**Hand-over after the customer visit: automatic pallet box washing line**

The buyer is a food group's own maintenance team. Its plants wash plastic pallet boxes by hand, and the results vary. They want a line that takes dirty boxes from floor level, washes them inside and out, and delivers them in stacks. They expect to install five lines a year and will service them themselves.

**Boxes.** 1,200 x 1,000, 1,200 x 800 and 800 x 800 mm, 750 to 1,000 mm high, or up to 1,150 mm where the wall has a step 680 mm above the foot, and up to 60 kg wet. A plant runs one size for weeks, so resetting by hand is fine. An operator brings single boxes on a hand pallet truck. A forklift fetches the stacks: three boxes of 750 mm, or two taller ones, up to 180 kg.

**Output.** 15 boxes an hour, one shift a day, for ten years.

**Washing.** Detergent at 55 °C and 12 bar, then a rinse with fresh water. No water may be left standing in a box. The line must be hot 90 minutes after a cold start.

**Site.** A bay 17 m long, 5 m deep and 4.2 m high, on flat concrete with no pits. The heaviest unit may weigh 1.5 t, which is what their forklift can unload. Supplies are 400 V three-phase fused at 63 A, air at 6 bar, and cold water at G3/4. The hall is hosed down every day, so electrical parts need IP65.

**Safety.** Emergency stops at the loading and stacking ends and at the controls, 600 to 1,700 mm above the floor (ISO 13850). The site puts up its own fence and light curtains, and these must be able to stop the line.

**Our side.** We are a stainless fabrication shop. For five lines a year we cut no moulds or dies. Our passivating bath takes pieces up to 2 m long.

## Design

**What the brief asks of each station**

Fifteen boxes an hour gives 240 s a box. One shift for ten years is about 15 x 8 x 250 x 10 = 300,000 cycles. The worst box is 1,200 x 1,000 x 1,150 mm at 60 kg, and the worst stack weighs 180 kg. Everything stands in hot detergent or daily hosing, so the metal that we cut is stainless 304, and the rollers, wheels and wear strips are acetal or polyethylene, which need no grease.

**Getting the water out of the box**

A tunnel that washes boxes upright is simplest, but each 10 mm of water left on a floor of 1,060 x 860 mm is 9 litres. A cage that turns the box right over drains it, but a section of 1,000 x 1,150 mm sweeps a circle of 1,524 mm, and the cage needs a separate door. I tip the box 115 degrees into a cabin that leans back 25 degrees. The mouth then points 25 degrees below level and drains. The cradle that carries the box is also the cabin's door.

A tipped box wants to slide out with 60 x 9.81 x sin 25° = 249 N. A keeper over its rim holds it.

**From the floor to the cabin and on**

A lift table would add another powered axis at the loading place. A ramp of 10 degrees and 2.1 m brings boxes to belts 450 mm high. At 5 degrees it would be 4.2 m long, and the line would outgrow the 17 m bay.

Driven belts on the cradle would put a motor on a swinging door. The cradle therefore has plain rails, and an overhead shuttle lowers two dogs into the mouths of the washed and the waiting box. The shuttle travels 1,800 mm, and one stroke back moves both.

Stacking from above means lifting each box over the stack. I lift the stack and run the next box in beneath it on a transfer car, so the lift rises little more than one box height, 1,200 mm, and sinks 445 mm to set the stack down.

**Tipping 300 kg about one edge**

The cradle weighs about 243 kg, with its centre 0.661 m from the hinge. The box is 1.16 m away. At the start they need 9.81 x (243 x 0.661 + 60 x 1.16) = 2.26 kNm. A geared motor would need a reducer and brake of that size beside the spray. Two air cylinders of 160 mm bore push 12.06 kN each at 6 bar, on an arm of 193 mm: 4.65 kNm in theory, of which I count on 3.9 kNm. The load ratio is 0.49, or 0.58 at 5 bar, below which a pressure switch blocks the start.

The cranks stand 110 mm outside the bearings, so each 60 mm trunnion bends with 12.06 kN x 110 mm = 1.33 kNm, or 63 MPa. The crank also twists it with up to 70 MPa, which makes an equivalent stress of about 136 MPa. Rests and door stops end the swing, with 6 mm of cylinder stroke to spare at each end.

**The other axes**

- **Infeed:** two boxes at a friction of 0.25, one of them on the ramp, pull about 400 N. On a sprocket of 70 mm radius that is 28 Nm, of 100 Nm rated. The outfeed and the car's belts run level and have the same drive.
- **Shuttle:** two boxes at a friction of 0.4 drag with 471 N. The drive gives 1,000 N. The dogs' cylinders only raise and lower the dogs.
- **Spray rotor:** it beats only bearing, seal and union friction, with 100 Nm.
- **Car:** about 200 kg at 5 % rolling resistance needs 98 N. A 40 mm rodless cylinder is rated at 650 N.
- **Lift:** 180 kg of boxes and about 100 kg of carriages weigh 2.75 kN. The geared motor is rated for 5 kN at the chains, and has a spring brake.
- **Fingers:** they move unloaded. An arm of about 30 kg presses its bushes with 2.5 kN in all, so it needs about 380 N at a friction of 0.15. The cylinder is rated at 900 N.

Under a full stack each of the four guide rods carries 441 N about 400 mm from its sleeve. That bends the 29.6 mm rod with about 70 MPa, and the arm's own weight adds less than 20.

**Jets, tank and heat**

A rotor with 17 jets washes the inside. Twelve jets in a frame and eight in the door wash the outside. Through 1.1 mm, at 12 bar and 49 m/s, these 37 jets pass about 5.6 m³/h with a flow coefficient of 0.9, and 6.2 m³/h with a coefficient of 1. A pump that gives 5.5 m³/h at 12 bar would fall short of both, and leave nothing for the pipes. The wash pump therefore gives 6.2 m³/h at 13 bar. That puts 2.24 kW into the water and takes 3.7 kW at the shaft with an efficiency of 60 %, which sets the 4 kW motor. The pump is 1,050 mm high and ends below the cabin's air inlet. The rinse uses the 20 outside jets and nine more inside, at 42 l/min.

The tank holds about 510 litres. Three 9 kW heaters warm it by 40 K in 510 x 4.19 x 40 / 27 = 3,170 s, or 53 minutes before losses.

**Making five a year**

Without moulds or dies, almost everything is laser-cut and folded sheet, sawn tube and turned bar, joined by TIG welding. Most sheets are 2 or 3 mm, and the base frame is 80 mm tube. Bolts through the hollow columns and posts pass through welded sleeves, so that they can't crush the walls. Steel pieces over 2 m, such as the outfeed's sides of 3.56 m and the shuttle's beam of 3.98 m, don't fit the bath, so they are pickled with paste.

Belts, sprockets, bearings, cylinders, pumps and valves are bought. A type BA backflow preventer guards the rinse pump's mains supply.

**Resetting for other boxes**

Side guides move in slots for a lane of 660 to 1,020 mm. The keeper and dogs come down 400 mm in steps of 50. The finger toes have four pairs of holes, for two widths and for boxes gripped under a step or a rim.

**Cables and hoses**

Leads leave through the cabinet's floor into low trays. Energy chains serve the car and shuttle, and free loops serve the lift carriages. The hose to the door's jets hangs in one plane square to the hinge, so the swing bends it without twisting it.

**Assembly and service**

1. The trays are laid. The cabin, welded to its base and tank, is set down and anchored.
2. Heaters, pumps, rotor and exhaust go in, then the cradle, its cylinders and the cabinet.
3. The car's rails, the conveyors and the ramp are levelled and joined.
4. The portal sides go up, the carriages slide over the columns, and the head closes them in.
5. The shuttle beam comes last.

Filter drawers pull out at the rear, and the tank has a bolted clean-out cover. Conveyor shafts drop into open slots.

**Check against the brief**

- **15 boxes an hour:** met on paper. Wash 105 s, rinse 55 s, two swings 29 s, the shuttle out and back 24 s and the dogs 1 s make 214 of 240 s.
- **Ten years:** to be tested. The cradle's welds see every one of the 300,000 cycles. Their fatigue strength, and that of the trunnions at the cranks' key seats, must be worked out before release.
- **Box sizes, 60 kg:** met by the settings above, as long as the rim of a 750 mm box is no deeper than about 80 mm. With a deeper rim the lift can't sink far enough to set the stack down. The buyer's rims must be measured before release, and for a deeper one the lift's lower stops and limit switch must come down by the difference.
- **Stacks:** met. Three boxes of 750 mm on the car reach 2,700 mm, and two of 1,150 mm reach 2,750 mm. The lift's gear case hangs lowest above them, at 3,010 mm, which leaves 260 mm to lift them clear. Stacks are set down 180 mm above the floor for the forks.
- **12 bar, 55 °C:** 12 bar isn't shown yet; 55 °C is to be tested. Of the wash pump's 13 bar, the rise of 2.8 m from the pump to the highest jets takes 0.28 bar. The narrowest bore, 16 mm in the rotor's shaft, carries 2.9 m³/h at 3.9 m/s and costs about 0.3 bar with its turns. With 0.1 bar for the DN25 pipes, 12.3 bar are left at the jets. These losses are estimates, and leave out the non-return valve and the door's hose. Both must be added from their makers' data; if less than 12 bar is left, the line needs a stronger pump.
- **No standing water:** to be tested with each type of box.
- **Hot in 90 minutes:** 53 minutes before losses; to be tested.
- **Bay:** met, at 15.0 x 4.1 x 3.8 m, with no pit.
- **Heaviest unit 1.5 t:** the cabin is estimated at 1.2 t; to be weighed.
- **Supplies:** the 63 A fuse is met on paper. The line's 35.5 kW is 51 A at unity power factor, and about 58 A with the motors' real currents. Air is used at 6 bar and water enters at G3/4; whether the site's main gives the 42 l/min of the rinse is to be tested.
- **IP65:** to be tested by hosing. The pumps, exhaust fan, heaters, water valves, tank probe and cylinders' position sensors have no IP rating in the parts list yet, and must be ordered to IP65.
- **Stops:** met. The four buttons sit between 600 and 1,500 mm.
- **Site's fence:** met. Its switches and the light curtains wire into the stop loop. The line has no guards of its own.

Weak spots I accept:

- The outside jets share pipes with the wash, so a full rinse takes about 55 s and 38 litres. Separate pipes would save water but add pipework.
- Boxes over 830 mm stack only two high.
- Changing box size means resetting many bolts.

Still open: the rating plate, at 2.83 m, can't be read from the floor. A machine's marking must be legible, so the plate has to move down to eye height, for instance onto a stay post.

design.py (build123d, millimetres) builds the pieces and their assembly, and ends with product, the parts list, where each made piece names the folder of its shop programs. Its other words: bodies: what moves as one, the first standing still; joins: how the copies of a body hold; joints: a tree, each at 0 in the pose drawn; stops: copies that meet at the end of a range; loops: pins that close a linkage; couples: gears, screws, belts and cables; cables: drawn only; order: each copy with the way it comes from, and how far; show: about six seconds of the product at work; stands: false if it is held, hung or bolted down; mounted: what a wall, door or bench holds; bends: pressed aside as the other moves; in_place: wound, tied or threaded where it sits; carries: the load of its use; yearly: how many are made in a year; spec: the ratings, loads, sizes and flows of such a product; turn: leaves its place by turning; aside: pushed off its place meanwhile; drives: what moves each axis; tools: tool points with their payload. Part 1 of 7:

FILE: design.py
"""Automatic pallet box washing line: ramp, infeed, shuttle, tipping wash cabin, outfeed, transfer car and stacker."""

import math

from build123d import *


X, Y, Z = Vector(1, 0, 0), Vector(0, 1, 0), Vector(0, 0, 1)
SIDES = (-1, 1)
CUT = Mode.SUBTRACT
UPRIGHT = (Align.CENTER, Align.CENTER, Align.MIN)


def sin(angle):
    return math.sin(math.radians(angle))


def cos(angle):
    return math.cos(math.radians(angle))


def tan(angle):
    return math.tan(math.radians(angle))


# Stock
STEEL, ACETAL, POLYTHENE, RUBBER = "stainless steel 304", "acetal (POM)", "HDPE", "rubber EPDM"
SHEET, THIN, PLATE = 3, 2, 10
TUBE_25 = {"type": "box", "w": 25, "h": 25, "wall": 2, "r": 3}
TUBE_40 = {"type": "box", "w": 40, "h": 40, "wall": 2, "r": 4}
TUBE_50 = {"type": "box", "w": 50, "h": 50, "wall": 5, "r": 7}
TUBE_40X4 = {"type": "box", "w": 40, "h": 40, "wall": 4, "r": 6}
TUBE_60 = {"type": "box", "w": 60, "h": 60, "wall": 3, "r": 5}
TUBE_80 = {"type": "box", "w": 80, "h": 80, "wall": 4, "r": 6}
TUBE_20X40 = {"type": "box", "w": 20, "h": 40, "wall": 2, "r": 3}
TUBE_20X100 = {"type": "box", "w": 20, "h": 100, "wall": 2, "r": 3}
TUBE_60X40 = {"type": "box", "w": 60, "h": 40, "wall": 3, "r": 4}
TUBE_80X40 = {"type": "box", "w": 80, "h": 40, "wall": 3, "r": 5}
TUBE_100X50 = {"type": "box", "w": 100, "h": 50, "wall": 4, "r": 5}
TUBE_100X60 = {"type": "box", "w": 100, "h": 60, "wall": 3, "r": 5}
TUBE_100X80 = {"type": "box", "w": 100, "h": 80, "wall": 4, "r": 6}
TUBE_140X40 = {"type": "box", "w": 140, "h": 40, "wall": 3, "r": 5}
TUBE_160X80 = {"type": "box", "w": 160, "h": 80, "wall": 4, "r": 6}
PIPE_25 = {"type": "tube", "d": 33.7, "wall": 2.6}
PIPE_65 = {"type": "tube", "d": 76.1, "wall": 3}
SPRAY_PIPE = {"type": "tube", "d": 33.7, "wall": 4.5}
TORQUE_TUBE = {"type": "tube", "d": 88.9, "wall": 5}
DUCT_TUBE = {"type": "tube", "d": 154, "wall": 2}
CRUSH_8 = {"type": "tube", "d": 14, "wall": 2.5}
CRUSH_12 = {"type": "tube", "d": 20, "wall": 3}
CRUSH_16 = {"type": "tube", "d": 25, "wall": 3.5}
ROUND_16 = {"type": "round", "d": 16}
ROUND_30 = {"type": "round", "d": 30}
FLAT_40 = {"type": "rect", "w": 40, "h": 8}
RACK_FLAT = {"type": "rect", "w": 40, "h": 10}
SEAT_FLAT = {"type": "rect", "w": 50, "h": 12}
PAD_FLAT = {"type": "rect", "w": 40, "h": 20}
GUIDE_STRIP = {"type": "rect", "w": 15, "h": 80}
WEAR_STRIP = {"type": "polygon", "outline": [(-5, -85), (11, -85), (11, -77), (5, -77), (5, 77), (11, 77), (11, 85), (-5, 85)]}  # its lips guide the belt
CLAMP_BAR = {"type": "rect", "w": 70, "h": 35}
HUB_BAR = {"type": "rect", "w": 60, "h": 60}
BRANCH_BAR = {"type": "rect", "w": 110, "h": 60}
SEAL_STRIP = {"type": "box", "w": 30, "h": 24, "wall": 2, "r": 9}  # hollow: about 0.05 N a mm squeezes it by 4
RUNNER_ANGLE = {"type": "angle", "w": 20, "h": 20, "wall": 3}

# Threads and holes
NOZZLE_THREAD = 13.16  # G1/4
PITCH = {5: 0.8, 6: 1, 8: 1.25, 10: 1.5, 12: 1.75, NOZZLE_THREAD: 1.337, 16: 2}
CLEAR = {5: 5.5, 6: 6.6, 8: 9, 10: 11, 12: 13.5, 16: 17.5, 18: 18.5, 22: 22.5}
PIPE_HOLE, DRAIN_HOLE, DUCT_HOLE, GROMMET_HOLE, VENT = 34, 76.5, 146, 24, 6
SLEEVED = {8: 14.25, 12: 20.25, 16: 25.25}  # a bolt through a hollow section runs in a welded crush sleeve
KEY, LIFT_KEY, CRANK_KEY = (8, 7, 40, 4), (8, 7, 90, 4), (16, 10, 100, 6)  # DIN 6885 A: width, height, length, depth in the shaft
PIN_BORE, PIN_D, SPIGOT_HOLE = 25, 24.7, 20
CLIP_GROOVE, CLIP_T = 22.9, 1.2  # DIN 471, size 24
END_THREAD, ROD_THREAD = 20, 25
GASKET_T, GASKET_GAP = 2, 1.7  # flat EPDM, free and fitted
LEAD_IN = 60
SENSOR_STAND = 21  # an M18 sensor's face is 3 from its target at the stop, and switches at 5.5

# Boxes. The line is drawn as set for this one; guides, cradle, dogs and toes are reset for boxes 800 or 1000 wide and 750 to 1150 high
BOX_L, BOX_W, BOX_H, BOX_STEP = 1200, 1000, 1150, 680
BOX_XS = (-5220, -3230, 0, 1400)

# Conveyors; heights are counted from the bed, the belts' underside
BED_Z, BELT_T, BELT_W, TRACK_Y = 440, 10, 150, 365
TRACK_Z = BED_Z + BELT_T
SIDE_Y, SIDE_TOP, SIDE_BOTTOM, SIDE_LIP, INNER_Y, INNER_BOTTOM = 470, -10, -220, 25, 285, -135
SHAFT_D, SHAFT_L, SPROCKET_R, SHAFT_END, NOTCH = 30, 1024, 70, 90, 80
BELT_TAKE_UP = 14  # a shaft moves out in its slots by more than half a link of 25.4
GROOVE_W, GROOVE_DEPTH = 16, 5
BEARING_BOLTS, BEARING_COLLAR = 117, 35  # UCFL206
ROLLER_R, ROLLER_W, ROLLER_Z = 25, 170, -175
ROLLER_FLANGE, RAMP_ROLLER_RUN = 8, 1370
ROLLER_Y = TRACK_Y + ROLLER_W / 2 + 0.5
INFEED_HEAD, KNEE_X, INFEED_ROLLERS = 920, 3800, (1850, 3350)
OUTFEED_X, OUTFEED_L, OUTFEED_ROLLERS = -2610, 3380, (-950, 950)
CAR_X, CAR_L, CAR_WHEELS, WHEEL_Z = -5300, 1620, (-660, 660), -185
INFEED_L = KNEE_X - INFEED_HEAD - 4
RAMP_ANGLE, RAMP_START, RAMP_L, RAMP_BRACKETS = 10, 5, 2100, (300, 1380)
LEG_XS, END_LEG_X, CAR_BRACKETS = (-2860, -2220, -1040, 1040, 2190, 2520, 3540), -4160, (-500, 500)
CROSS_XS = (-3900, -2860, -2220, -1700, -1060, 1320, 2190, 2520, 3540)
CAR_CROSS_XS, RAMP_CROSS = (-410, 700), ((290, -70), (1420, -45))
LEG_W, LEG_T, LEG_BOTTOM, LEG_SLANT, FOOT_OUT, ARM_BOLT, ARM_Z = 80, 8, -310, 50, 50, 95, BELT_T + 5
GUIDE_Y, GUIDE_Z, GUIDE_ADJUST, GUIDE_ARM_T, GUIDE_BAR = 430, 90, (-80, 100), 6, (60, 8)  # the lane is 660 to 1020 wide
GUIDE_BACK = GUIDE_STRIP["w"] + GUIDE_BAR[1]
GUIDES = {"car": (CAR_X - 850, 1700), "outfeed": (OUTFEED_X - 1650, 3300), "infeed": (900, 2700), "ramp": (120, 1950)}  # start, length
STRIPS = {"car": CAR_L - 2 * NOTCH, "outfeed": OUTFEED_L - 2 * NOTCH, "infeed": INFEED_L - NOTCH, "ramp": RAMP_L - 45}
FIXINGS = {"car": 5, "outfeed": 7, "infeed": 7, "ramp": 5}
GROWTH = 10  # a polythene strip is fast at its middle, and grows so far along the slots of its other screws in 40 K
SPLICE_BOLTS = ((-50, -60), (-50, -170))
WASH_OUT_X, WASH_OUT = 2860, (80, 25)  # upright slots through which the channel is hosed out
GEAR_HALF, GEAR_BOLTS, MOTOR_OFFSET, TORQUE_BOLT = 45, 90, 50, (350, 0)
GEAR_COLLAR, LIFT_COLLAR = 55, 70
FLOOR_GUIDE_X, FLOOR_GUIDE_L, FLOOR_TABS = 5905, 1170, (6600, 7000)
FLOOR_ANCHOR = 155
TRUCK_X, START_POST, START_EYE, START_ANCHOR, NOSE_AXLE, NOSE_ANCHOR = 6930, (6740, 600), 320, 62, 65, 52
START_H, STACKER_STOP_Z, STOP_BOX_H, STOP_BOLTS = 540, 1100, 60, [(s * 28, 0) for s in SIDES]  # every stop button is 600 to 1700 high (ISO 13850)
TAB_STAND, EYE_STAND = 40, 120
EYE_XS, CRADLE_EYE_XS = (CAR_X - 350, -3800, 950), (-740, 50, 795)

# Transfer car
CAR_STROKE, RAIL_Y, RAIL_Z, RAIL_START, RAIL_L = 1800, 530, 180, -7900, 3780
OUTRIGGER_XS, OUTRIGGER_FOOT, TIE_XS = (-7570, -5850, END_LEG_X), 615, (-7060, -6460, -4400)
SET_DOWN_Y, SET_DOWN_START, SET_DOWN_L = 360, -7870, 1450
CAR_CYLINDER_Y, SLIDER_X, SLIDER_BOLTS, CONDUIT_X, CONDUIT_L = -180, -4530, 30, 580, 420
SLIDER_TOP, DRIVER_TOP, DRIVER_LUG, DRIVER_FLOAT = 72, 104, (20, 14), 4
CAR_TROUGH_X, TROUGH_STRAPS, CAR_LOOP_X, CHAIN_ARM_T = -6200, (-6700, -5800), -5760, 6
WHEEL_R, WHEEL_FLANGE, WHEEL_W, AXLE_COLLAR = 35, 45, 100, 10

# Stacker portal; x is counted from the columns
PORTAL_X, COLUMN_Y, COLUMN_TOP = -7060, 1040, 3130
COLUMN_FACE = COLUMN_Y - 40
RATING_Z = 2830
STAY_X, STAY_Y, STAY_TOP, STAY_ANGLE, STAY_TIE_Z, BARRIER_Z = -800, 1185, 2020, 35, 130, 1400
HEAD_T, HEAD_BEAM_X, HEAD_BEAM_Z, HEAD_BOLTS = 15, 160, 3080, [(s * 45, z) for s in SIDES for z in (2980, 3025)]
HEAD_FACE = COLUMN_FACE - HEAD_T
LIFT_SHAFT_Z, LIFT_SHAFT_L, LIFT_MOTOR_Y, LIFT_GEAR_BOLTS = 3090, 1964, 390, (120, 80)
CHAIN_Y, CHAIN_R, CHAIN_T, CHAIN_W, CHAIN_TEETH, CHAIN_LINKS = 925, 56, 16, 20, 21, 304  # 12B-1
CHAIN_PITCH, CHAIN_PIN = 19.05, 5.8
IDLER_Z = LIFT_SHAFT_Z - (CHAIN_LINKS - CHAIN_TEETH) / 2 * CHAIN_PITCH
SLIDE_L, SLIDE_PAD_T, SLIDE_BOLTS, CHAIN_TAKE_UP = 260, 12, [(0, s * 95) for s in SIDES], 24  # more than two links' worth
COVER_Y, COVER_L, COVER_H, COVER_BOLTS = 805, 360, 40, [(0, s * (HEAD_BEAM_X - 45)) for s in SIDES]
LIFT_RANGE, AIR_STROKE = (-445, 1200), 125
CARRIAGE_Z, CARRIAGE_FACE, CARRIAGE_SIZE, CARRIAGE_ROLLERS = 1500, 970, (460, 500), (231, 220)
THRUST_R, THRUST_W, THRUST_Z, THRUST_COLLAR, CHEEK_X, CHEEK_H = 30, 26, 190, 9.5, 84, 68
THRUST_REACH = COLUMN_Y - COLUMN_FACE + THRUST_R + 0.25
STOP_T, STOP_X, LIMIT_XS = 12, 45, (-15, -110)
OVERRUN, LIMIT_BEYOND, FLAG_L = 15, 30, 70  # a flag passes before each limit switch, and trips it with room to brake short of the stop
FLAG_Z = CARRIAGE_SIZE[1] / 2 + OVERRUN + LIMIT_BEYOND - FLAG_L / 2
LOW_STOP_Z, HIGH_STOP_Z = (CARRIAGE_Z + end + s * CARRIAGE_SIZE[1] / 2 for s, end in zip(SIDES, LIFT_RANGE))
SLEEVE_X, SLEEVE_D, SLEEVE_L, BUSH_D, ROD_D, ROD_L = 190, 50, 120, 34, 29.6, 410  # 0.3 of play is left in the pressed bushes
ARM_Y, ARM_L, ARM_RISE, ARM_ANGLE = 676, 1120, 320, 32
FLOAT_PLAY, FLOAT_WASHER_T = 1, 3  # the loaded arm sinks by 3, and has 4 of float all round on its piston rod
FLOAT_L = TUBE_60X40["h"] + FLOAT_PLAY
FINGER_X, FINGER_W, FINGER_TOE, PICK_DROP = 480, 160, 91, 140
FINGER_T, TOE_BOLTS, TOE_SHIFTS = 8, [(s * 45, 35) for s in SIDES], (-30, 0, 70, 100)
TOE_Z = TRACK_Z + BOX_STEP + PICK_DROP - 2
CLAMP_L, CLAMP_BOLTS, CLAMP_Z = 80, (44, 50), 1620
BAY_EYE_Z, TOP_EYE_Y = 600, 850

# Shuttle
POST_XS, BEAM_Y, BEAM_TOP, LOW_RAIL_Z = (-2700, -1400, -100, 1200), -940, 1680, 1330
BEAM_START, BEAM_L = POST_XS[0] - 40, POST_XS[3] - POST_XS[0] + 80
SHUTTLE_STROKE, SHUTTLE_XS, SHUTTLE_Y, BRACE_ANGLE = 1800, (-2240, -940), -860, 40
PROFILE_START, PROFILE_L = -2256, 3132
PROFILE_SCREWS, PROFILE_H, PROFILE_SINK = range(46, PROFILE_L, 80), 29, 12
PROFILE_Z, SEAT_END = BEAM_TOP + SEAT_FLAT["h"], 40
# Size 35 profile rail: the overhang rolls each block with 190 N m of the 1160 that it bears
BLOCK_XS, BLOCK_H, BLOCK_L, BLOCK_BOLTS, PAD_T, PAD_L = (-2200, -980), 55, 112, (50, 50), 15, 114
SHUTTLE_Z = PROFILE_Z + BLOCK_H + PAD_T
PULLEY_XS, PULLEY_R, TOOTHED_T, TOOTHED_W, SHUTTLE_CLAMP_X = (-1400, 1380), 50, 2, 25, -1100  # AT10
TAKE_UP = 12
PULLEY_Z = SHUTTLE_Z - PAD_FLAT["h"] - CLAMP_BAR["h"] - TOOTHED_T - PULLEY_R
DOG_XS, DOG_Y, DOG_D, DOG_L = (-2300, -880), 260, 29.8, SLEEVE_L + AIR_STROKE + 17
MAST_FACE, MAST_W, MAST_BOLTS = 50, 60, (-80, 20)
HEIGHT_RANGE, HEIGHT_STEP = 400, 50  # dogs and rim keeper are lowered alike, for boxes 1150 down to 750 high
MAST_HOLES = range(MAST_BOLTS[0], MAST_BOLTS[1] + HEIGHT_RANGE + 1, HEIGHT_STEP)
SHUTTLE_REACH = DOG_Y - MAST_FACE - 2 * PLATE
AIR_BOLTS, AIR_BODY, AIR_NOSE = 46.5, 106, 39  # ISO 15552, 50 bore
DOG_STAND = AIR_STROKE + AIR_NOSE
TROUGH_XS, TROUGH_L, TROUGH_END, BRACKET_END = (-802, 400), 1200, (-500, -44), (-37, -39, -170)
CARRIER_H, CARRIER_BOLTS, SHUTTLE_LOOP_X = 26, [(0, s * 25) for s in SIDES], -1080  # energy chains
VALVE_BOX, VALVE_BOX_BOLTS = (850, BEAM_Y - 4, 780), (240, 120)

# Cradle and cabin. In the cabin's own frame u runs up its sloping face and n out of it, both from the hinge
HINGE_Y, HINGE_Z, LEAN = 1160, 1090, 25
TIP = 90 + LEAN
HINGE = Pos(0, HINGE_Y, HINGE_Z)
CABIN = HINGE * Rot(90 - LEAN, 0, 0)
HALF, OPENING = 950, 745
PAD_X = HALF + 2 * SHEET
FACE_N, SILL_N, BACK_N = 640, 510, -800
FLOOR_U, JAMB_U, LINTEL_U, BROW_U, ROOF_U, REAR_CHAMFER = 270, 400, 1890, 2070, 2290, 210
BROW_N, AIR_INLET_U = 340, 590
BACK_SEAMS, ROOF_SEAM = (400, 1900), 200
DOOR_Z, DOOR_L, DOOR_W, DOOR_RIBS = 430, 1580, 1520, (-520, 660)
APRON_L, APRON_ANGLE, APRON_W, SEAL_GAP = 184, 55, 2 * OPENING - 6, 20
SILL_SEAL = (HINGE_Y - FLOOR_U + SEAL_GAP, HINGE_Z - SILL_N + 17)
DOOR_STOP, REST_Y, REST_TOP, REST_CAP_T = (DOOR_L / 2 + 30, DOOR_RIBS[0], DOOR_Z - 25), -200, 265, 15
CRADLE_X, SKID_YS, SKID_L, CRADLE_RAIL_Z, CRADLE_RAIL_Y = 450, (300, 420), 1420, 1170, 515
RAIL_ARM_X, RAIL_PAD_Y, RAIL_PAD_L, RAIL_PAD_BOLTS = 340, 565, 100, 70
RACK_Y, RACK_SHIFT = CRADLE_RAIL_Y + 30, 100  # posts, upper rail and keeper move in as one, for boxes 800 wide
CRADLE_ARM_Z = DOOR_Z - SHEET - 50
ELBOW_T, ELBOW_REACH, ELBOW_HEEL, ELBOW_TIP, ELBOW_THROAT, ELBOW_R = 6, 260, (60, 38), 30, 75, 80
KEEPER_Z, KEEPER_L = TRACK_Z + BOX_H + 55, 1300
KEEPER_HOLES = range(KEEPER_Z - HEIGHT_RANGE, KEEPER_Z + 1, HEIGHT_STEP)
RACK_ZS = (KEEPER_HOLES[0] - 25, KEEPER_HOLES[-1] + 25)
CRANK_BORE, CRANK_SEAT, CRANK_HALF = 58, 58.06, 55  # H7/s6: the hub is shrunk on
TORQUE_L, TRUNNION_D, CRANK_X, CRANK_R, CRANK_ANGLE, CLEVIS_GAP, LUG_T = 1640, 60, 1020, 245, 40, 66, 12
TIP_BASE, TIP_STROKE, TIP_RESERVE = (1000, 60), 410, 6  # rests and door stops end the swing, with stroke to spare
TIP_PISTON, TIP_ROD, TIP_BODY, TIP_SQUARE, TIP_TIES = 160, 40, 180, 180, 140  # ISO 15552, 160 bore
TIP_FOOT, TIP_CAP, TIP_HOSE = 55, 55, 12
TIP_EYE, TIP_EYE_W, TIP_SHANK = 35, 43, 125  # ISO 8139 eye M36 x 2; its shank and lock nut swing between the crank plates
TIP_BORE, TIP_PIN = 30, 29.9  # ISO 15552 pivot pin of a 160 cylinder
TIP_BUSH_BORE, TIP_BUSH_SEAT, TIP_BUSH_D = 30.2, 35.09, 44
CRANK_PIN = (HINGE_Y - CRANK_R * cos(CRANK_ANGLE), HINGE_Z - CRANK_R * sin(CRANK_ANGLE))
TIP_LENGTH = math.dist(TIP_BASE, CRANK_PIN)
PILLOW_H, PILLOW_BOLTS, PILLOW_BASE = 70, 184, 27  # UCP212
BASE_X, BASE_YS, BASE_ZS, FRONT_POST_TOP = HALF - 40, (HINGE_Y + PILLOW_H + 40, 2520), (100, 740), 1260
BEARER_YS = (1420, 1760, 2100, 2280, 2520)
HOOD_X, HOOD_W, HOOD_YS, HOOD_ZS, HOOD_R, HOOD_BOLTS = 1135, 350, (860, 1330), (1130, 1380), 60, 240
HOOD_BAR_Y = HOOD_YS[1] - 40
EXHAUST_X, EXHAUST_N, DUCT_TOP, FAN_H, STACK_D, STACK_H, FAN_BOLTS = -530, -300, 3150, 320, 300, 320, 190

# Water
TANK_Y, TANK_Z, TANK_SIZE = 1745, BASE_ZS[0] + 40, (1600, 850, 500)
TANK_REAR, DECK_Z = TANK_Y + TANK_SIZE[1] / 2, TANK_Z + TANK_SIZE[2] + THIN
HEATER_YS, HEATER_Z, HEATER_BOLTS, HEATER_HOLE = (-220, 0, 220), 120, 105, 70
TANK_PAD_T = 12
TANK_FLOOR, TANK_RIBS = (48, 23), range(-480, 481, 320)  # the floor falls from front to rear, to the lowest line of the drain
CLEAN_OUT, CLEAN_OUT_SIZE, CLEAN_OUT_RIM = (-215, 200), (280, 260), 30
FILTER_X, FILTER_Y, FILTER_SIZE, DRAWER_ZS = -540, 1880, (500, 440, 290), (20, 100)
HATCH, HATCH_SIZE, PROBE, FILL, DOSING_HOLE = (350, 1520), (330, 280), (680, 1500), (200, 2080), (450, 2080)
PUMP_XS, PUMP_Y, PUMP_Z, PUMP_PORT, PORT_H, PUMP_BOLTS, OVAL_BOLTS = (-180, 450), 2400, TANK_Z + PLATE, 100, 60, (100, 180), 75
PORT_Z = PUMP_Z + PORT_H
DRAIN_N, DIVERTER_U, DIVERTER_HALF, SEWER_X, SEWER_Y, SADDLE_X = -745, 100, 110, 740, 2750, 400
TANK_DRAIN, OVERFLOW = (-450, 190), (-720, 590)
CHECK_L, PREVENTER_L = 100, 140
ROTOR_U, ROTOR_PLANE, ROTOR_ARM, ROTOR_JETS = HINGE_Y, 150, 520, range(70, 491, 60)
HOUSING_L, HOUSING_BOLTS, HOUSING_SCREWS, ROTOR_BEARINGS, UNION_PORT = 100, 126, 82, (-30, -100), (-60, 0, -310)
ROTOR = CABIN * Pos(0, ROTOR_U, BACK_N)
RINSE_US, RINSE_N, RINSE_JETS, MANIFOLD_X, RINSE_FEED_U = (650, 1400, 1850), -740, (-400, 0, 400), 1010, 750
RINSE_AIMS = (35, 0, -55)  # each rinse bar is turned toward the box's mouth
LINK_U, LINK_N, LINK_OUT, LINK_JOINT, LINK_X = 1750, -480, 1060, 910, 780
RINSE_END, PIPE_BEND, SEWER_BEND = HALF - SHEET, 70, 230
HEADER_U, HEADER_N, HEADER_JETS, FEED_N, BRANCH_L = 1990, 400, (-400, 0, 400), -910, 40
SILL_BAR_U, STUB_X, STUB_L = 330, 0, 105
HOSE_D, HOSE_BEND, FERRULE_L = 34, 250, 60
SIDE_BAR_X, SIDE_BAR_U, SIDE_AIM = 880, SILL_BAR_U + TUBE_50["w"] / 2, 35
SIDE_JETS = [ROTOR_U + u - SIDE_BAR_U for u in (-360, 0, 360)]
BASE_BAR_Y, BASE_JETS, BASE_FEED_Y = 185, (-380, -130, 130, 380), 110
BASE_BAR_Z, RIB_L = DOOR_Z - SHEET - 20, 2 * CRADLE_X - 50
JET_D = 1.1  # the wash pump feeds 37 jets with 5.6 m3/h at 12 bar; the rinse pump 9 inside and the 20 outside with 42 l/min at 4 bar
DOSING_PUMP, DOSING_BOLTS = (2400, 1150), 120

# Control cabinet; its origin is the middle of its back's lower edge
CABINET_X, CABINET_Y, CABINET_Z = -1100, 1840, 1230
CABINET = Pos(CABINET_X, CABINET_Y, CABINET_Z)
CABINET_W, CABINET_D, CABINET_H, CABINET_SLOPE, CABINET_LIP, CABINET_DOOR_H = 720, 290, 1330, 12, 25, 1236
DOOR_RIM, DOOR_STAND, GASKET_SQUEEZE, STAND_OFF_HOLE, DOUBLER_T = 10, 10.5, 1, 25.3, 5
STAND_OFFS, PANEL_X = [(s * 290, z) for s in SIDES for z in (220, 1060)], -22
STOP_BUTTON, LAMP, ISOLATOR, SCREEN, CABINET_HANDLE = (-140, 230), (-130, 950), (-130, 150), (-140, 400), (20, 390)
LOCKS = [(326, s * 420) for s in SIDES]
DIN_ZS, DIN_L, DIN_SCREWS, GLAND_BOLTS = (260, 520, 800, 1120, 965), 560, (-265, 265), (80, 280)
INVERTERS, RESISTOR_X, CONTACTORS = range(-200, 201, 80), 250, range(80, -221, -60)
BREAKERS, PROTECTORS, EARTH_POINT = (222, 167, 112, 31, -24), (-75, -121, -167), (-230, -250)
GLAND_X, GLAND_ROW, GLAND_PITCH, MAINS_Y = -110, 12, 18, -118

# Cable trays: a main run behind the line, a branch under the cabinet, one under the tank and one under the infeed
TRAY_W, TRAY_H, TRAY_L, TAB_ANCHOR, LANE, LANES = 160, 45, 1150, (0, 85), 13, range(-5, 6)
TRAY_Y, BRANCH_X, BASE_TRAY_Y, CROSS_TRAY_X = 810, -1290, 2190, 1190


def on(point, way, across=None):
    """The place whose z points along way."""
    return Location(Plane(origin=point, x_dir=across, z_dir=way))


def spot(place, x=0, y=0, z=0):
    return (place * Pos(x, y, z)).position


def cabin_yz(u, n):
    point = spot(CABIN, 0, u, n)
    return point.Y, point.Z


def corners(a, b):
    return [(s * a / 2, t * b / 2) for s in SIDES for t in SIDES]


def ring_of(d, first=45):
    return [(d / 2 * cos(first + a), d / 2 * sin(first + a)) for a in (0, 90, 180, 270)]


def spread(zone, length, margin):
    return [margin + k * (length - 2 * margin) / (FIXINGS[zone] - 1) for k in range(FIXINGS[zone])]


def strip_screws(zone):
    return spread(zone, STRIPS[zone], 60)


def guide_bolts(zone):
    return spread(zone, GUIDES[zone][1], 240)


def return_strand(out):
    """The ends of the infeed belt's run from its last level roller to the nose, so far outside its inner face; in x and z from the head shaft."""
    nose, sag = Vector(NOSE.X, NOSE.Z) - INFEED_AXIS, Vector(INFEED_ROLLERS[1] + 5 - INFEED_HEAD, -SPROCKET_R)
    fall = math.degrees(math.atan2(sag.Y - nose.Y, nose.X - sag.X) + math.asin(ROLLER_R / (nose - sag).length))
    return sag - Vector(tan(fall / 2), 1) * out, nose - Vector(sin(fall), cos(fall)) * (ROLLER_R + out)


def ramp_roller():
    """Carries that run at its middle, so that the slack hangs between the level rollers, 290 above the floor."""
    upper, lower = return_strand(BELT_T)
    way = (upper - lower).normalized()
    centre = INFEED_AXIS + lower + way * RAMP_ROLLER_RUN + Z.cross(way) * ROLLER_R
    return Vector(centre.X, 0, centre.Y)


RAMP = Pos(KNEE_X, 0, BED_Z) * Rot(0, RAMP_ANGLE, 0)
NOSE = spot(RAMP, RAMP_L, 0, -ROLLER_R)
INFEED_AXIS = Vector(INFEED_HEAD, BED_Z - SPROCKET_R)
RAMP_ROLLER = ramp_roller()
DIVERTER = spot(CABIN, 0, DIVERTER_U, DRAIN_N)
EXHAUST = spot(CABIN, EXHAUST_X, ROOF_U, EXHAUST_N)
UNION = spot(ROTOR, *UNION_PORT) - X * GASKET_GAP
RINSE_FEED = spot(CABIN, MANIFOLD_X, RINSE_FEED_U, RINSE_N - 30)
PORT_FLANGE = PUMP_PORT + GASKET_GAP
WASH_START = Vector(PUMP_XS[0], PUMP_Y + PORT_FLANGE + BRANCH_L + GASKET_GAP, PORT_Z)
RINSE_START = Vector(PUMP_XS[1] + PORT_FLANGE, PUMP_Y, PORT_Z)
FEED_START = Vector(PUMP_XS[0], PUMP_Y + PORT_FLANGE + BRANCH_L / 2, PORT_Z + BRANCH_BAR["h"] / 2 + CHECK_L)
FEED_TOP = spot(CABIN, PUMP_XS[0], HEADER_U, FEED_N)
LINK_START = Vector(MANIFOLD_X, LINK_U, RINSE_N + 30 + CHECK_L)

# Bent pipes and rods, leg by leg from corner to corner
WASH_LEGS = [Y * (UNION.Y - WASH_START.Y), Z * (UNION.Z - PORT_Z), X * (UNION.X - WASH_START.X)]
RINSE_SLANT = Vector(0, -1, tan(LEAN)) * (PUMP_Y - RINSE_FEED.Y)
RINSE_LEGS = [X * (MANIFOLD_X - RINSE_START.X), Z * (RINSE_FEED.Z - PORT_Z - RINSE_SLANT.Z), RINSE_SLANT]
FEED_SLANT = Vector(0, 1, 1 / tan(LEAN)) * (FEED_TOP.Y - FEED_START.Y)
FEED_LEGS = [Z * (FEED_TOP.Z - FEED_START.Z - FEED_SLANT.Z), FEED_SLANT, CABIN.z_axis.direction * (HEADER_N - TUBE_50["h"] / 2 - FEED_N)]
LINK_LEGS = [Z * (LINK_N - LINK_START.Z), Vector(LINK_OUT - MANIFOLD_X, HEADER_U - LINK_U), X * (LINK_JOINT - LINK_OUT)]
INLET_LEGS = [X * (LINK_X - LINK_JOINT), Z * (HEADER_N - TUBE_50["h"] / 2 - LINK_N)]
BASE_FEED_LEGS = [Z * -130, Y * 700]
SEWER_LEGS = [X * (SEWER_X - DIVERTER_HALF), Y * (SEWER_Y - DIVERTER.Y), Z * -750]
OVERFLOW_LEGS = [Y * (SEWER_Y - TANK_REAR + THIN), Z * -440]
LOOP_LEGS = [X * -620, Y * 480, X * 620]
HANDLE_LEGS, HANDLE_ROD, HANDLE_BEND = [Z * 50, X * 180, Z * -50], {"type": "round", "d": 10}, 25


# Features; each works on the part that is being built

def block(xs, ys, zs, mode=Mode.ADD):
    with Locations((min(xs), min(ys), min(zs))):
        Box(*(max(span) - min(span) for span in (xs, ys, zs)), align=Align.MIN, mode=mode)


def rod(d, start, way, length, mode=Mode.ADD):
    with Locations(on(start, way)):
        Cylinder(d / 2, length, align=UPRIGHT, mode=mode)


def drill(d, points, way, depth):
    if points:
        with Locations(*[on(point, way) for point in points]):
            Cylinder(d / 2, depth, align=UPRIGHT, mode=CUT)


def tap_blind(d, points, way, depth):
    """Blind threads, drilled three pitches deeper."""
    core, deep = round(d - PITCH[d], 1), depth + 3 * PITCH[d]
    drill(d, points, way, depth)
    drill(core, points, way, deep)
    with Locations(*[on(Vector(point) + way * deep, way) for point in points]):
        Cone(core / 2, 0, core / 2 * tan(20), align=UPRIGHT, mode=CUT)


def prism(plane, sketch, start, end, mode=Mode.ADD):
    extrude(plane.offset(start) * sketch, amount=end - start, dir=plane.z_dir, mode=mode)


def lathe(profile):
    """Revolves a profile of (radius, z) about z."""
    revolve(Plane.XZ * outline(profile), Axis.Z)


def hexagon(flats, start, end, mode=Mode.ADD):
    prism(Plane.XY, outline([(flats / 2 / cos(30) * cos(a), flats / 2 / cos(30) * sin(a)) for a in range(0, 360, 60)]), start, end, mode)


def keyseat(d, z, key=KEY):
    prism(Plane.YZ, slot(key[2], key[0], (0, z), 90), d / 2 - key[3], d / 2, CUT)


def keyed_bore(d, start, end, key=KEY):
    rod(d, (0, 0, start), Z, end - start, CUT)
    block((0, keyway_top(d, key)), (-key[0] / 2, key[0] / 2), (start, end), CUT)


def keyway_top(d, key):
    return d / 2 - key[3] + key[1] + 0.3


def sawn(stock, length, start=0, end=0):
    """A length of stock along z; its ends are mitred about y."""
    spare = 200
    prism(Plane.XY, stock_section(stock), -spare * bool(start), length + spare * bool(end))
    if start:
        split(bisect_by=Plane((0, 0, 0), z_dir=(-sin(start), 0, cos(start))), keep=Keep.TOP)
    if end:
        split(bisect_by=Plane((0, 0, length), z_dir=(-sin(end), 0, cos(end))), keep=Keep.BOTTOM)


def pan(length, width, t, ends, sides):
    """A sheet on z = 0 with four flanges folded up and open corners; sides gives the heights at -y and +y."""
    x, y, relief = length / 2, width / 2, bend_radius(t) + t + 0.5
    prism(Plane.XZ, fold([(-x, ends), (-x, 0), (x, 0), (x, ends)], t), relief - y, y - relief)
    prism(Plane.YZ, fold([(-y, sides[0]), (-y, 0), (y, 0), (y, sides[1])], t), relief - x, x - relief)


# Sketches

def outline(points, r=0):
    with BuildSketch() as sketch:
        Polygon(*points, align=None)
        if r:
            fillet(sketch.vertices(), r)
    return sketch.sketch


def oblong(length, width, r=0, centre=(0, 0)):
    x, y = centre
    return outline([(x - length / 2, y - width / 2), (x + length / 2, y - width / 2), (x + length / 2, y + width / 2), (x - length / 2, y + width / 2)], r)


def slot(length, width, centre=(0, 0), angle=0):
    with BuildSketch() as sketch:
        with Locations(centre):
            SlotOverall(length, width, rotation=angle)
    return sketch.sketch


def disc(d):
    with BuildSketch() as sketch:
        Circle(d / 2)
    return sketch.sketch


def fixings(points, angle=0):
    """The holes for a polythene strip: round at its middle, slots elsewhere."""
    middle = len(points) // 2
    with BuildSketch() as sketch:
        with Locations(points[middle]):
            Circle(CLEAR[6] / 2)
        with Locations(*points[:middle], *points[middle + 1:]):
            SlotOverall(CLEAR[6] + 2 * GROWTH, CLEAR[6], rotation=angle)
    return sketch.sketch


def lever(big, small, length):
    """Two eyes of these radii, joined by their tangents."""
    a = math.degrees(math.acos((big - small) / length))
    with BuildSketch() as sketch:
        with BuildLine():
            boss = CenterArc((0, 0), big, a, 360 - 2 * a)
            eye = CenterArc((length, 0), small, -a, 2 * a)
            Line(boss @ 1, eye @ 0)
            Line(eye @ 1, boss @ 0)
        make_face()
    return sketch.sketch


def stock_section(stock):
    with BuildSketch() as sketch:
        if "d" in stock:
            Circle(stock["d"] / 2)
            if "wall" in stock:
                Circle(stock["d"] / 2 - stock["wall"], mode=CUT)
        elif stock["type"] == "box":
            RectangleRounded(stock["w"], stock["h"], stock["r"])
            RectangleRounded(stock["w"] - 2 * stock["wall"], stock["h"] - 2 * stock["wall"], stock["r"] - stock["wall"], mode=CUT)
        elif stock["type"] == "polygon":
            Polygon(*stock["outline"], align=None)
        elif stock["type"] == "angle":
            Rectangle(stock["w"], stock["wall"], align=Align.MIN)
            Rectangle(stock["wall"], stock["h"], align=Align.MIN)
        else:
            Rectangle(stock["w"], stock["h"])
    return sketch.sketch


def bend_radius(t):
    return t if t < 3 else 1.5 * t


def fold(line, t, r=None):
    """The section of a sheet that is bent along a line of corners; the metal lies left of the line."""
    r, points = r or bend_radius(t), [Vector(point) for point in line]
    lefts = [Z.cross(b - a).normalized() for a, b in zip(points, points[1:])]
    pairs = list(zip([lefts[0], *lefts], [*lefts, lefts[-1]]))
    others = [point + (a + b) * (t / (1 + a.dot(b))) for point, (a, b) in zip(points, pairs)]
    with BuildSketch() as sketch:
        Polygon(*[(p.X, p.Y) for p in points + others[::-1]], align=None)
        for point, other, (a, b) in list(zip(points, others, pairs))[1:-1]:
            inner, outer = (other, point) if a.cross(b).Z > 0 else (point, other)
            fillet(sketch.vertices().sort_by_distance(inner)[0], r)
            fillet(sketch.vertices().sort_by_distance(outer)[0], r + t)
    return sketch.sketch


# Families of pieces

def bar(stock, length, start=0, end=0, holes=()):
    """Sawn stock; holes are (diameter, points, way, depth)."""
    with BuildPart() as part:
        sawn(stock, length, start, end)
        for hole in holes:
            drill(*hole)
    return part.part


def plate(sketch, t, *holes):
    """A flat blank on z = 0; holes are (diameter, points)."""
    with BuildPart() as part:
        prism(Plane.XY, sketch, 0, t)
        for d, points in holes:
            drill(d, points, Z, t)
    return part.part


def folded(line, t, width, *holes, r=None):
    """A sheet bent along x through a line of (y, z)."""
    with BuildPart() as part:
        prism(Plane.YZ, fold(line, t, r), -width / 2, width / 2)
        for hole in holes:
            drill(*hole)
    return part.part


def bent(stock, legs, r):
    points = [sum(legs[:k], Vector()) for k in range(len(legs) + 1)]
    with BuildPart() as part:
        with BuildLine() as path:
            FilletPolyline(*points, radius=r)
        sweep(Plane((0, 0, 0), z_dir=legs[0]) * stock_section(stock), path.wire())
    return part.part


def turned(profile):
    with BuildPart() as part:
        lathe(profile)
    return part.part


def sleeve(bore, outside, length, start=0):
    return turned([(bore / 2, start), (outside / 2, start), (outside / 2, start + length), (bore / 2, start + length)])


def chamfered(d, start, end, c=1):
    return [(0, start), (d / 2 - c, start), (d / 2, start + c), (d / 2, end - c), (d / 2 - c, end), (0, end)]


def keyed_shaft(start, end, seats):
    with BuildPart() as part:
        lathe(chamfered(SHAFT_D, start, end))
        for z in seats:
            keyseat(SHAFT_D, z)
    return part.part


def stub_axle(collar, wheel):
    """Welded on by its collar; a washer and a bolt keep the wheel on, with 1 of end play."""
    r, spigot, end = PIN_D / 2, SPIGOT_HOLE / 2 - 0.15, collar + wheel + 1
    with BuildPart() as part:
        lathe([(0, -3), (spigot - 0.5, -3), (spigot, -2.5), (spigot, 0), (20, 0), (20, collar), (r, collar), (r, end - 1), (r - 1, end), (0, end)])
        tap_blind(10, [(0, 0, end)], -Z, END_THREAD)
    return part.part


def mirrored(piece):
    with BuildPart() as part:
        add(piece)
        mirror(about=Plane.XZ, mode=Mode.REPLACE)
    return part.part


# Conveyors

SIDE_LINE = [(SIDE_Y - SIDE_LIP, SIDE_BOTTOM), (SIDE_Y, SIDE_BOTTOM), (SIDE_Y, SIDE_TOP), (INNER_Y, SIDE_TOP), (INNER_Y, INNER_BOTTOM)]


def conveyor_side(zone, start, end, shafts, axles, bolts=(), conduits=()):
    """A channel whose top flange carries the track; the shafts drop into slots where the flange is cut back, and slide out to take up the belts."""
    with BuildPart() as part:
        prism(Plane.YZ, fold(SIDE_LINE, SHEET), start, end)
        for x in shafts:
            out = -1 if x - start < end - x else 1
            notch, middle = (start, x + NOTCH) if out < 0 else (x - NOTCH, end), x + out * BELT_TAKE_UP / 2
            block(notch, (0, SIDE_Y), (SIDE_TOP - 12, 0), CUT)
            block(notch, (0, TRACK_Y), (INNER_BOTTOM, 0), CUT)
            prism(Plane.XZ, oblong(31 + BELT_TAKE_UP, 131, 15, (middle, 50 - SPROCKET_R)), -SIDE_Y, SHEET - SIDE_Y, CUT)
            for s in SIDES:
                prism(Plane.XZ, slot(CLEAR[10] + BELT_TAKE_UP, CLEAR[10], (middle + s * BEARING_BOLTS / 2, -SPROCKET_R)), -SIDE_Y, SHEET - SIDE_Y, CUT)
        prism(Plane.XY, fixings([(shafts[0] + NOTCH + x, TRACK_Y) for x in strip_screws(zone)]), SIDE_TOP - SHEET, SIDE_TOP, CUT)
        drill(SPIGOT_HOLE, [(x, SIDE_Y, z) for x, z in axles], -Y, SHEET)
        drill(CLEAR[10], [(x, SIDE_Y, z) for x, z in bolts], -Y, SHEET)
        drill(PIPE_HOLE, [(x, SIDE_Y, -SPROCKET_R) for x in conduits], -Y, SIDE_Y)
    return part.part


def make_outfeed_side():
    half = OUTFEED_L / 2
    return conveyor_side("outfeed", -half - SHAFT_END, half + SHAFT_END, (-half, half), [(x, ROLLER_Z) for x in OUTFEED_ROLLERS])


def car_side(*conduits):
    half = CAR_L / 2
    return conveyor_side("car", -half - SHAFT_END, half + SHAFT_END, (-half, half), [(x, WHEEL_Z) for x in CAR_WHEELS], conduits=conduits)


def make_car_front_side():
    return car_side()


def make_car_rear_side():
    return car_side(CONDUIT_X)


def make_infeed_rear_side():
    with BuildPart() as part:
        add(conveyor_side("infeed", -SHAFT_END, INFEED_L, (0,), [(x - INFEED_HEAD, ROLLER_Z) for x in INFEED_ROLLERS], [(KNEE_X - INFEED_HEAD + x, z) for x, z in SPLICE_BOLTS]))
        for y, z in ((SIDE_Y, -150), (INNER_Y + SHEET, -75)):
            prism(Plane.XZ, slot(*WASH_OUT, (WASH_OUT_X - INFEED_HEAD, z), 90), -y, SHEET - y, CUT)
    return part.part


def make_infeed_front_side():
    return mirrored(make_infeed_rear_side())


def make_ramp_rear_side():
    """Its web is cut plumb at the knee, and level 15 above the floor."""
    end = RAMP_L - 40

    def floor(x):
        return x, (15 - BED_Z) / cos(RAMP_ANGLE) + x * tan(RAMP_ANGLE)

    with BuildPart() as part:
        prism(Plane.YZ, fold(SIDE_LINE[1:], SHEET), RAMP_START, end)
        prism(Plane.XZ, outline([(RAMP_START, -25), (RAMP_START, SIDE_BOTTOM), (40, SIDE_BOTTOM)]), -SIDE_Y, 0, CUT)
        prism(Plane.XZ, outline([floor(0), (end, floor(0)[1]), floor(end)]), -SIDE_Y, 0, CUT)
        prism(Plane.XY, fixings([(RAMP_START + x, TRACK_Y) for x in strip_screws("ramp")]), SIDE_TOP - SHEET, SIDE_TOP, CUT)
        drill(SPIGOT_HOLE, [spot(RAMP.inverse(), *(RAMP_ROLLER + Y * SIDE_Y))], -Y, SHEET)
    return part.part


def make_ramp_front_side():
    return mirrored(make_ramp_rear_side())


def make_splice_plate():
    return plate(oblong(180, 160, 8, (0, -115)), 5, (CLEAR[10], SPLICE_BOLTS))


def make_rear_nose_bracket():
    return folded([(0, 74), (0, 0), (80, 0)], LEG_T, 200, (SPIGOT_HOLE, [(NOSE_AXLE, 0, NOSE.Z)], Y, LEG_T), (CLEAR[12], [(0, NOSE_ANCHOR, 0)], Z, LEG_T))


def make_front_nose_bracket():
    return mirrored(make_rear_nose_bracket())


def make_cross_member():
    return bar(TUBE_40, 2 * INNER_Y)


LEG_TOP = [(ARM_BOLT + 20, ARM_Z), (LEG_SLANT, ARM_Z), (0, ARM_Z - LEG_SLANT)]  # slants out under the foot of the widest box
LEG_THREAD = (8, [(0, ARM_BOLT, ARM_Z)], -Z, LEG_T)


def make_leg():
    return folded([*LEG_TOP, (0, LEG_BOTTOM), (FOOT_OUT + 30, LEG_BOTTOM)], LEG_T, LEG_W, LEG_THREAD, (16, [(0, FOOT_OUT, LEG_BOTTOM)], Z, LEG_T))


def make_end_leg():
    """Stands on a tab on the car's rail."""
    bottom = RAIL_Z + 40 + PLATE - BED_Z
    return folded([*LEG_TOP, (0, bottom), (90, bottom)], LEG_T, LEG_W, LEG_THREAD, (CLEAR[8], [(0, RAIL_Y - SIDE_Y, bottom)], Z, LEG_T))


def make_guide_bracket():
    return folded([*LEG_TOP, (0, -150)], LEG_T, LEG_W, LEG_THREAD)

def make_guide_arm():
    """Its slot lets the guide move 100 in for boxes 800 wide, and 80 out for straight-sided ones 1000 wide."""
    bolt_y, t = SIDE_Y + ARM_BOLT - GUIDE_Y - GUIDE_BACK, GUIDE_ARM_T
    with BuildPart() as part:
        prism(Plane.YZ, fold([(50, 115), (0, 115), (0, 0), (bolt_y + GUIDE_ADJUST[1] + 20, 0)], t), -LEG_W / 2, LEG_W / 2)
        prism(Plane.XY, slot(GUIDE_ADJUST[1] - GUIDE_ADJUST[0] + CLEAR[8], CLEAR[8], (0, bolt_y + sum(GUIDE_ADJUST) / 2), 90), 0, t, CUT)
    return part.part


def guide_bar(zone):
    length, (height, t) = GUIDES[zone][1], GUIDE_BAR
    with BuildPart() as part:
        prism(Plane.XZ, oblong(height, length, 0, (0, length / 2)), -t / 2, t / 2)
        prism(Plane.XZ, fixings([(0, z) for z in guide_bolts(zone)], 90), -t / 2, t / 2, CUT)
    return part.part


def guide_strip(zone):
    length = GUIDES[zone][1]
    return bar(GUIDE_STRIP, length, end=LEAD_IN, holes=[(6, [(7.5, 0, z) for z in guide_bolts(zone)], -X, 15)])


def wear_strip(zone):
    points = [(5, 0, z) for z in strip_screws(zone)]
    with BuildPart() as part:
        sawn(WEAR_STRIP, STRIPS[zone])
        with Locations(*[on(point, X) for point in points]):
            CounterSinkHole(CLEAR[6] / 2, 7.22, counter_sink_angle=90)
    return part.part


def make_car_guide_bar():
    return guide_bar("car")


def make_outfeed_guide_bar():
    return guide_bar("outfeed")


def make_infeed_guide_bar():
    return guide_bar("infeed")


def make_ramp_guide_bar():
    return guide_bar("ramp")


def make_car_guide_strip():
    return guide_strip("car")


def make_outfeed_guide_strip():
    return guide_strip("outfeed")


def make_infeed_guide_strip():
    return guide_strip("infeed")


def make_ramp_guide_strip():
    return guide_strip("ramp")


def make_car_wear_strip():
    return wear_strip("car")


def make_outfeed_wear_strip():
    return wear_strip("outfeed")


def make_infeed_wear_strip():
    return wear_strip("infeed")


def make_ramp_wear_strip():
    return wear_strip("ramp")


def make_head_shaft():
    return keyed_shaft(-SHAFT_L / 2, SHAFT_L / 2, (-TRACK_Y, 0, TRACK_Y))


def make_tail_shaft():
    return keyed_shaft(-SHAFT_L / 2, SHAFT_L / 2, (-TRACK_Y, TRACK_Y))


def make_torque_arm():
    end = TORQUE_BOLT[0] + BELT_TAKE_UP + 14
    with BuildPart() as part:
        prism(Plane.XY, outline([(28, -60), (70, -60), (end, -25), (end, 20), (end - 58, 20), (end - 68, 5), (65, 5), (65, 60), (28, 60)], 3), 0, 5)
        prism(Plane.XY, slot(CLEAR[8] + BELT_TAKE_UP, CLEAR[8], (TORQUE_BOLT[0] + BELT_TAKE_UP / 2, 0)), 0, 5, CUT)
        drill(CLEAR[8], corners(GEAR_BOLTS, GEAR_BOLTS)[2:], Z, 5)
    return part.part


def make_tapped_tab():
    return plate(oblong(50, 30, 2, (5, 0)), PLATE, (8, [(0, 0)]))


def make_roller_axle():
    return stub_axle(SIDE_Y - SHEET - ROLLER_Y, ROLLER_W)


def make_nose_axle():
    return stub_axle(SIDE_Y - ROLLER_Y, ROLLER_W)


def make_belt_roller():
    """Its flanges guide the belt, with 2 of play on each side."""
    r, f, w = PIN_BORE / 2, ROLLER_FLANGE, ROLLER_W
    rim = ROLLER_R + f
    return turned([(r, 0), (rim - 1, 0), (rim, 1), (rim, f), (ROLLER_R, f), (ROLLER_R, w - f), (rim, w - f), (rim, w - 1), (rim - 1, w), (r, w)])


def make_end_washer():
    return plate(disc(36), 4, (CLEAR[10], [(0, 0)]))


def make_floor_guide():
    return folded([(-160, 0), (0, 0), (0, 70), (50, 70)], SHEET, FLOOR_GUIDE_L)


def make_anchor_tab():
    return plate(oblong(80, 120, 5, (0, 60)), PLATE, (CLEAR[12], [TAB_ANCHOR]))


def make_slotted_tab():
    """Lets a floor guide follow the side guides."""
    length = FLOOR_ANCHOR + GUIDE_ADJUST[1] + 25
    with BuildPart() as part:
        prism(Plane.XY, oblong(60, length, 5, (0, length / 2)), 0, PLATE)
        prism(Plane.XY, slot(GUIDE_ADJUST[1] - GUIDE_ADJUST[0] + CLEAR[12], CLEAR[12], (0, FLOOR_ANCHOR + sum(GUIDE_ADJUST) / 2), 90), 0, PLATE, CUT)
    return part.part


SHELF_L, SHELF_MIDDLE = 90, 50


def make_start_post():
    return folded([(SHELF_L, START_H), (0, START_H), (0, 0), (90, 0)], LEG_T, 120, (CLEAR[18], [(0, 0, START_EYE)], Y, LEG_T), (CLEAR[12], [(0, START_ANCHOR, 0)], Z, LEG_T),
                  (CLEAR[6], [(x, SHELF_MIDDLE, START_H) for x, _ in STOP_BOLTS], -Z, LEG_T))


def make_stop_shelf():
    return plate(oblong(80, SHELF_L, 5, (0, SHELF_L / 2 - SHELF_MIDDLE)), LEG_T, (CLEAR[6], STOP_BOLTS))


def sensor_tab(stand):
    return plate(oblong(50, stand + 30, 3, (0, (30 - stand) / 2)), 5, (CLEAR[18], [(0, 0)]))


def make_sensor_tab():
    return sensor_tab(TAB_STAND)


def make_eye_tab():
    return sensor_tab(EYE_STAND)


# Transfer car

def make_car_rail():
    return bar(TUBE_80, RAIL_L, holes=[(VENT, [(-40, 0, 60)], X, 4)])


def make_outrigger():
    return plate(oblong(80, 310, 5, (0, 495)), PLATE, (16, [(0, OUTRIGGER_FOOT)]))


def make_rail_tie():
    return bar(TUBE_80X40, 2 * RAIL_Y + 80, holes=[(SLEEVED[8], [(0, -20, RAIL_Y + 40 + CAR_CYLINDER_Y)], Y, 40)])


def make_bar_sleeve():
    return bar(CRUSH_8, 40)


def make_set_down_bar():
    """Lies under the feet of boxes 800 and 1000 wide alike."""
    return bar(TUBE_140X40, SET_DOWN_L, start=60)


def make_wheel_axle():
    return stub_axle(AXLE_COLLAR, WHEEL_W)


def make_flanged_wheel():
    """Runs on a face 80 wide, with 1 of play on each side."""
    r, rim, w = PIN_BORE / 2, WHEEL_FLANGE, WHEEL_W
    return turned([(r, 0), (rim - 1, 0), (rim, 1), (rim, 9), (WHEEL_R, 9), (WHEEL_R, w - 9), (rim, w - 9), (rim, w - 1), (rim - 1, w), (r, w)])


def make_drive_bracket():
    return folded([(0, 138), (0, 0), (80, 0)], PLATE, 80, (CLEAR[8], [(s * SLIDER_BOLTS / 2, 50, 0) for s in SIDES], Z, PLATE))


def make_wheel_rib():
    """Backs a wheel's axle inside the channel, clear of the returning belt."""
    web, top = SIDE_Y - SHEET, SIDE_TOP - SHEET
    return plate(outline([(web, -210), (web, top - 7), (web - 7, top), (400, top), (400, -40), (445, -110), (445, -210)]), 8)


def make_car_conduit():
    return bar(PIPE_25, CONDUIT_L)


def make_chain_arm():
    """Tows the car's energy chain."""
    reach = TRAY_Y - SIDE_Y - LEG_T
    return plate(oblong(50, reach + 36, 3, (0, (36 - reach) / 2)), CHAIN_ARM_T, (CLEAR[6], CARRIER_BOLTS))


def make_trough_strap():
    return plate(oblong(40, TRAY_W + 10, 3), SHEET)


# Stacker

COLUMN_ANCHORS, SMALL_ANCHORS, POST_ANCHORS = corners(240, 90), [(0, -65), (0, 65)], [(-65, -105), (65, 105)]


def make_column():
    return bar(TUBE_160X80, COLUMN_TOP - PLATE, holes=[(SLEEVED[12], [(x, -40, z - PLATE) for x, z in HEAD_BOLTS], Y, 80), (VENT, [(0, -40, 60)], Y, 4)])


def make_column_sleeve():
    return bar(CRUSH_12, TUBE_160X80["h"])


def make_column_plate():
    return plate(oblong(290, 150, 10), PLATE, (CLEAR[12], COLUMN_ANCHORS))


def make_column_cap():
    return plate(oblong(156, 76, 4), SHEET)


def make_rating_plate():
    return plate(oblong(90, 50, 15), THIN)


def make_floor_plate():
    return plate(oblong(170, 180, 10), PLATE, (CLEAR[12], SMALL_ANCHORS), (2 * VENT, [(0, 0)]))


STAY_MITRE = (90 - STAY_ANGLE) / 2


def make_stay_post():
    return bar(TUBE_100X60, STAY_TOP - PLATE, end=-STAY_MITRE)


def make_stay_brace():
    return bar(TUBE_100X60, round((60 - STAY_X) / cos(STAY_ANGLE)), STAY_MITRE, -STAY_ANGLE)


def make_stay_tie():
    return bar(TUBE_60, -STAY_X - 10)


def make_stay_spacer():
    """Keeps the stay clear of the carriage's wheels."""
    return bar(TUBE_60, STAY_Y - COLUMN_Y - 70)


def make_barrier_cup():
    return folded([(-34, 12), (-34, -33), (34, -33), (34, 12)], SHEET, 60)


def make_barrier():
    """Lifts out of its cups to let a stack be fetched."""
    return bar(TUBE_60, 2 * STAY_Y - 64)


def make_head_plate():
    bolts = [(x, z - LIFT_SHAFT_Z) for x, z in HEAD_BOLTS]
    return plate(oblong(400, 190, 8, (0, HIGH_STOP_Z + STOP_T + 95 - LIFT_SHAFT_Z)), HEAD_T, (CLEAR[12], bolts), (10, [(s * BEARING_BOLTS / 2, 0) for s in SIDES]))


def make_lift_stop():
    return plate(oblong(40, 35, 0, (0, -17.5)), STOP_T)


def make_switch_flag():
    return plate(oblong(FLAG_L, 35, 0, (0, -17.5)), 4)


def make_head_beam():
    return bar(TUBE_100X60, 2 * HEAD_FACE, holes=[(VENT, [(-50, 0, 60)], X, 3)])


def make_torque_plate():
    with BuildPart() as part:
        prism(Plane.XY, oblong(2 * HEAD_BEAM_X - 60, 116, 4), 0, 8)
        prism(Plane.XY, slot(140, 40, (0, 50), 90), 0, 8, CUT)
        drill(CLEAR[10], corners(*LIFT_GEAR_BOLTS), Z, 8)
    return part.part


def make_sprocket_cover():
    inner, outer = HEAD_BEAM_X - 28, HEAD_BEAM_X + 22
    line = [(-outer, 0), (-inner, 0), (-inner, COVER_H), (inner, COVER_H), (inner, 0), (outer, 0)]
    return folded(line, THIN, COVER_L, (CLEAR[8], [(*point, COVER_H) for point in COVER_BOLTS], Z, THIN))


LIFT_SEATS = (-CHAIN_Y + 10, CHAIN_Y - 10)


def make_lift_shaft():
    with BuildPart() as part:
        prism(Plane.XY, stock_section(ROUND_30), -LIFT_SHAFT_L / 2, LIFT_SHAFT_L / 2)
        for z in LIFT_SEATS:
            keyseat(SHAFT_D, z)
        keyseat(SHAFT_D, LIFT_MOTOR_Y, LIFT_KEY)
    return part.part


IDLER_COLLAR = COLUMN_FACE - SLIDE_PAD_T - PLATE - CHAIN_Y - 20


def make_chain_axle():
    return stub_axle(IDLER_COLLAR, 40)


def make_slide_pad():
    return plate(oblong(80, SLIDE_L - 30, 5), SLIDE_PAD_T, (10, SLIDE_BOLTS))
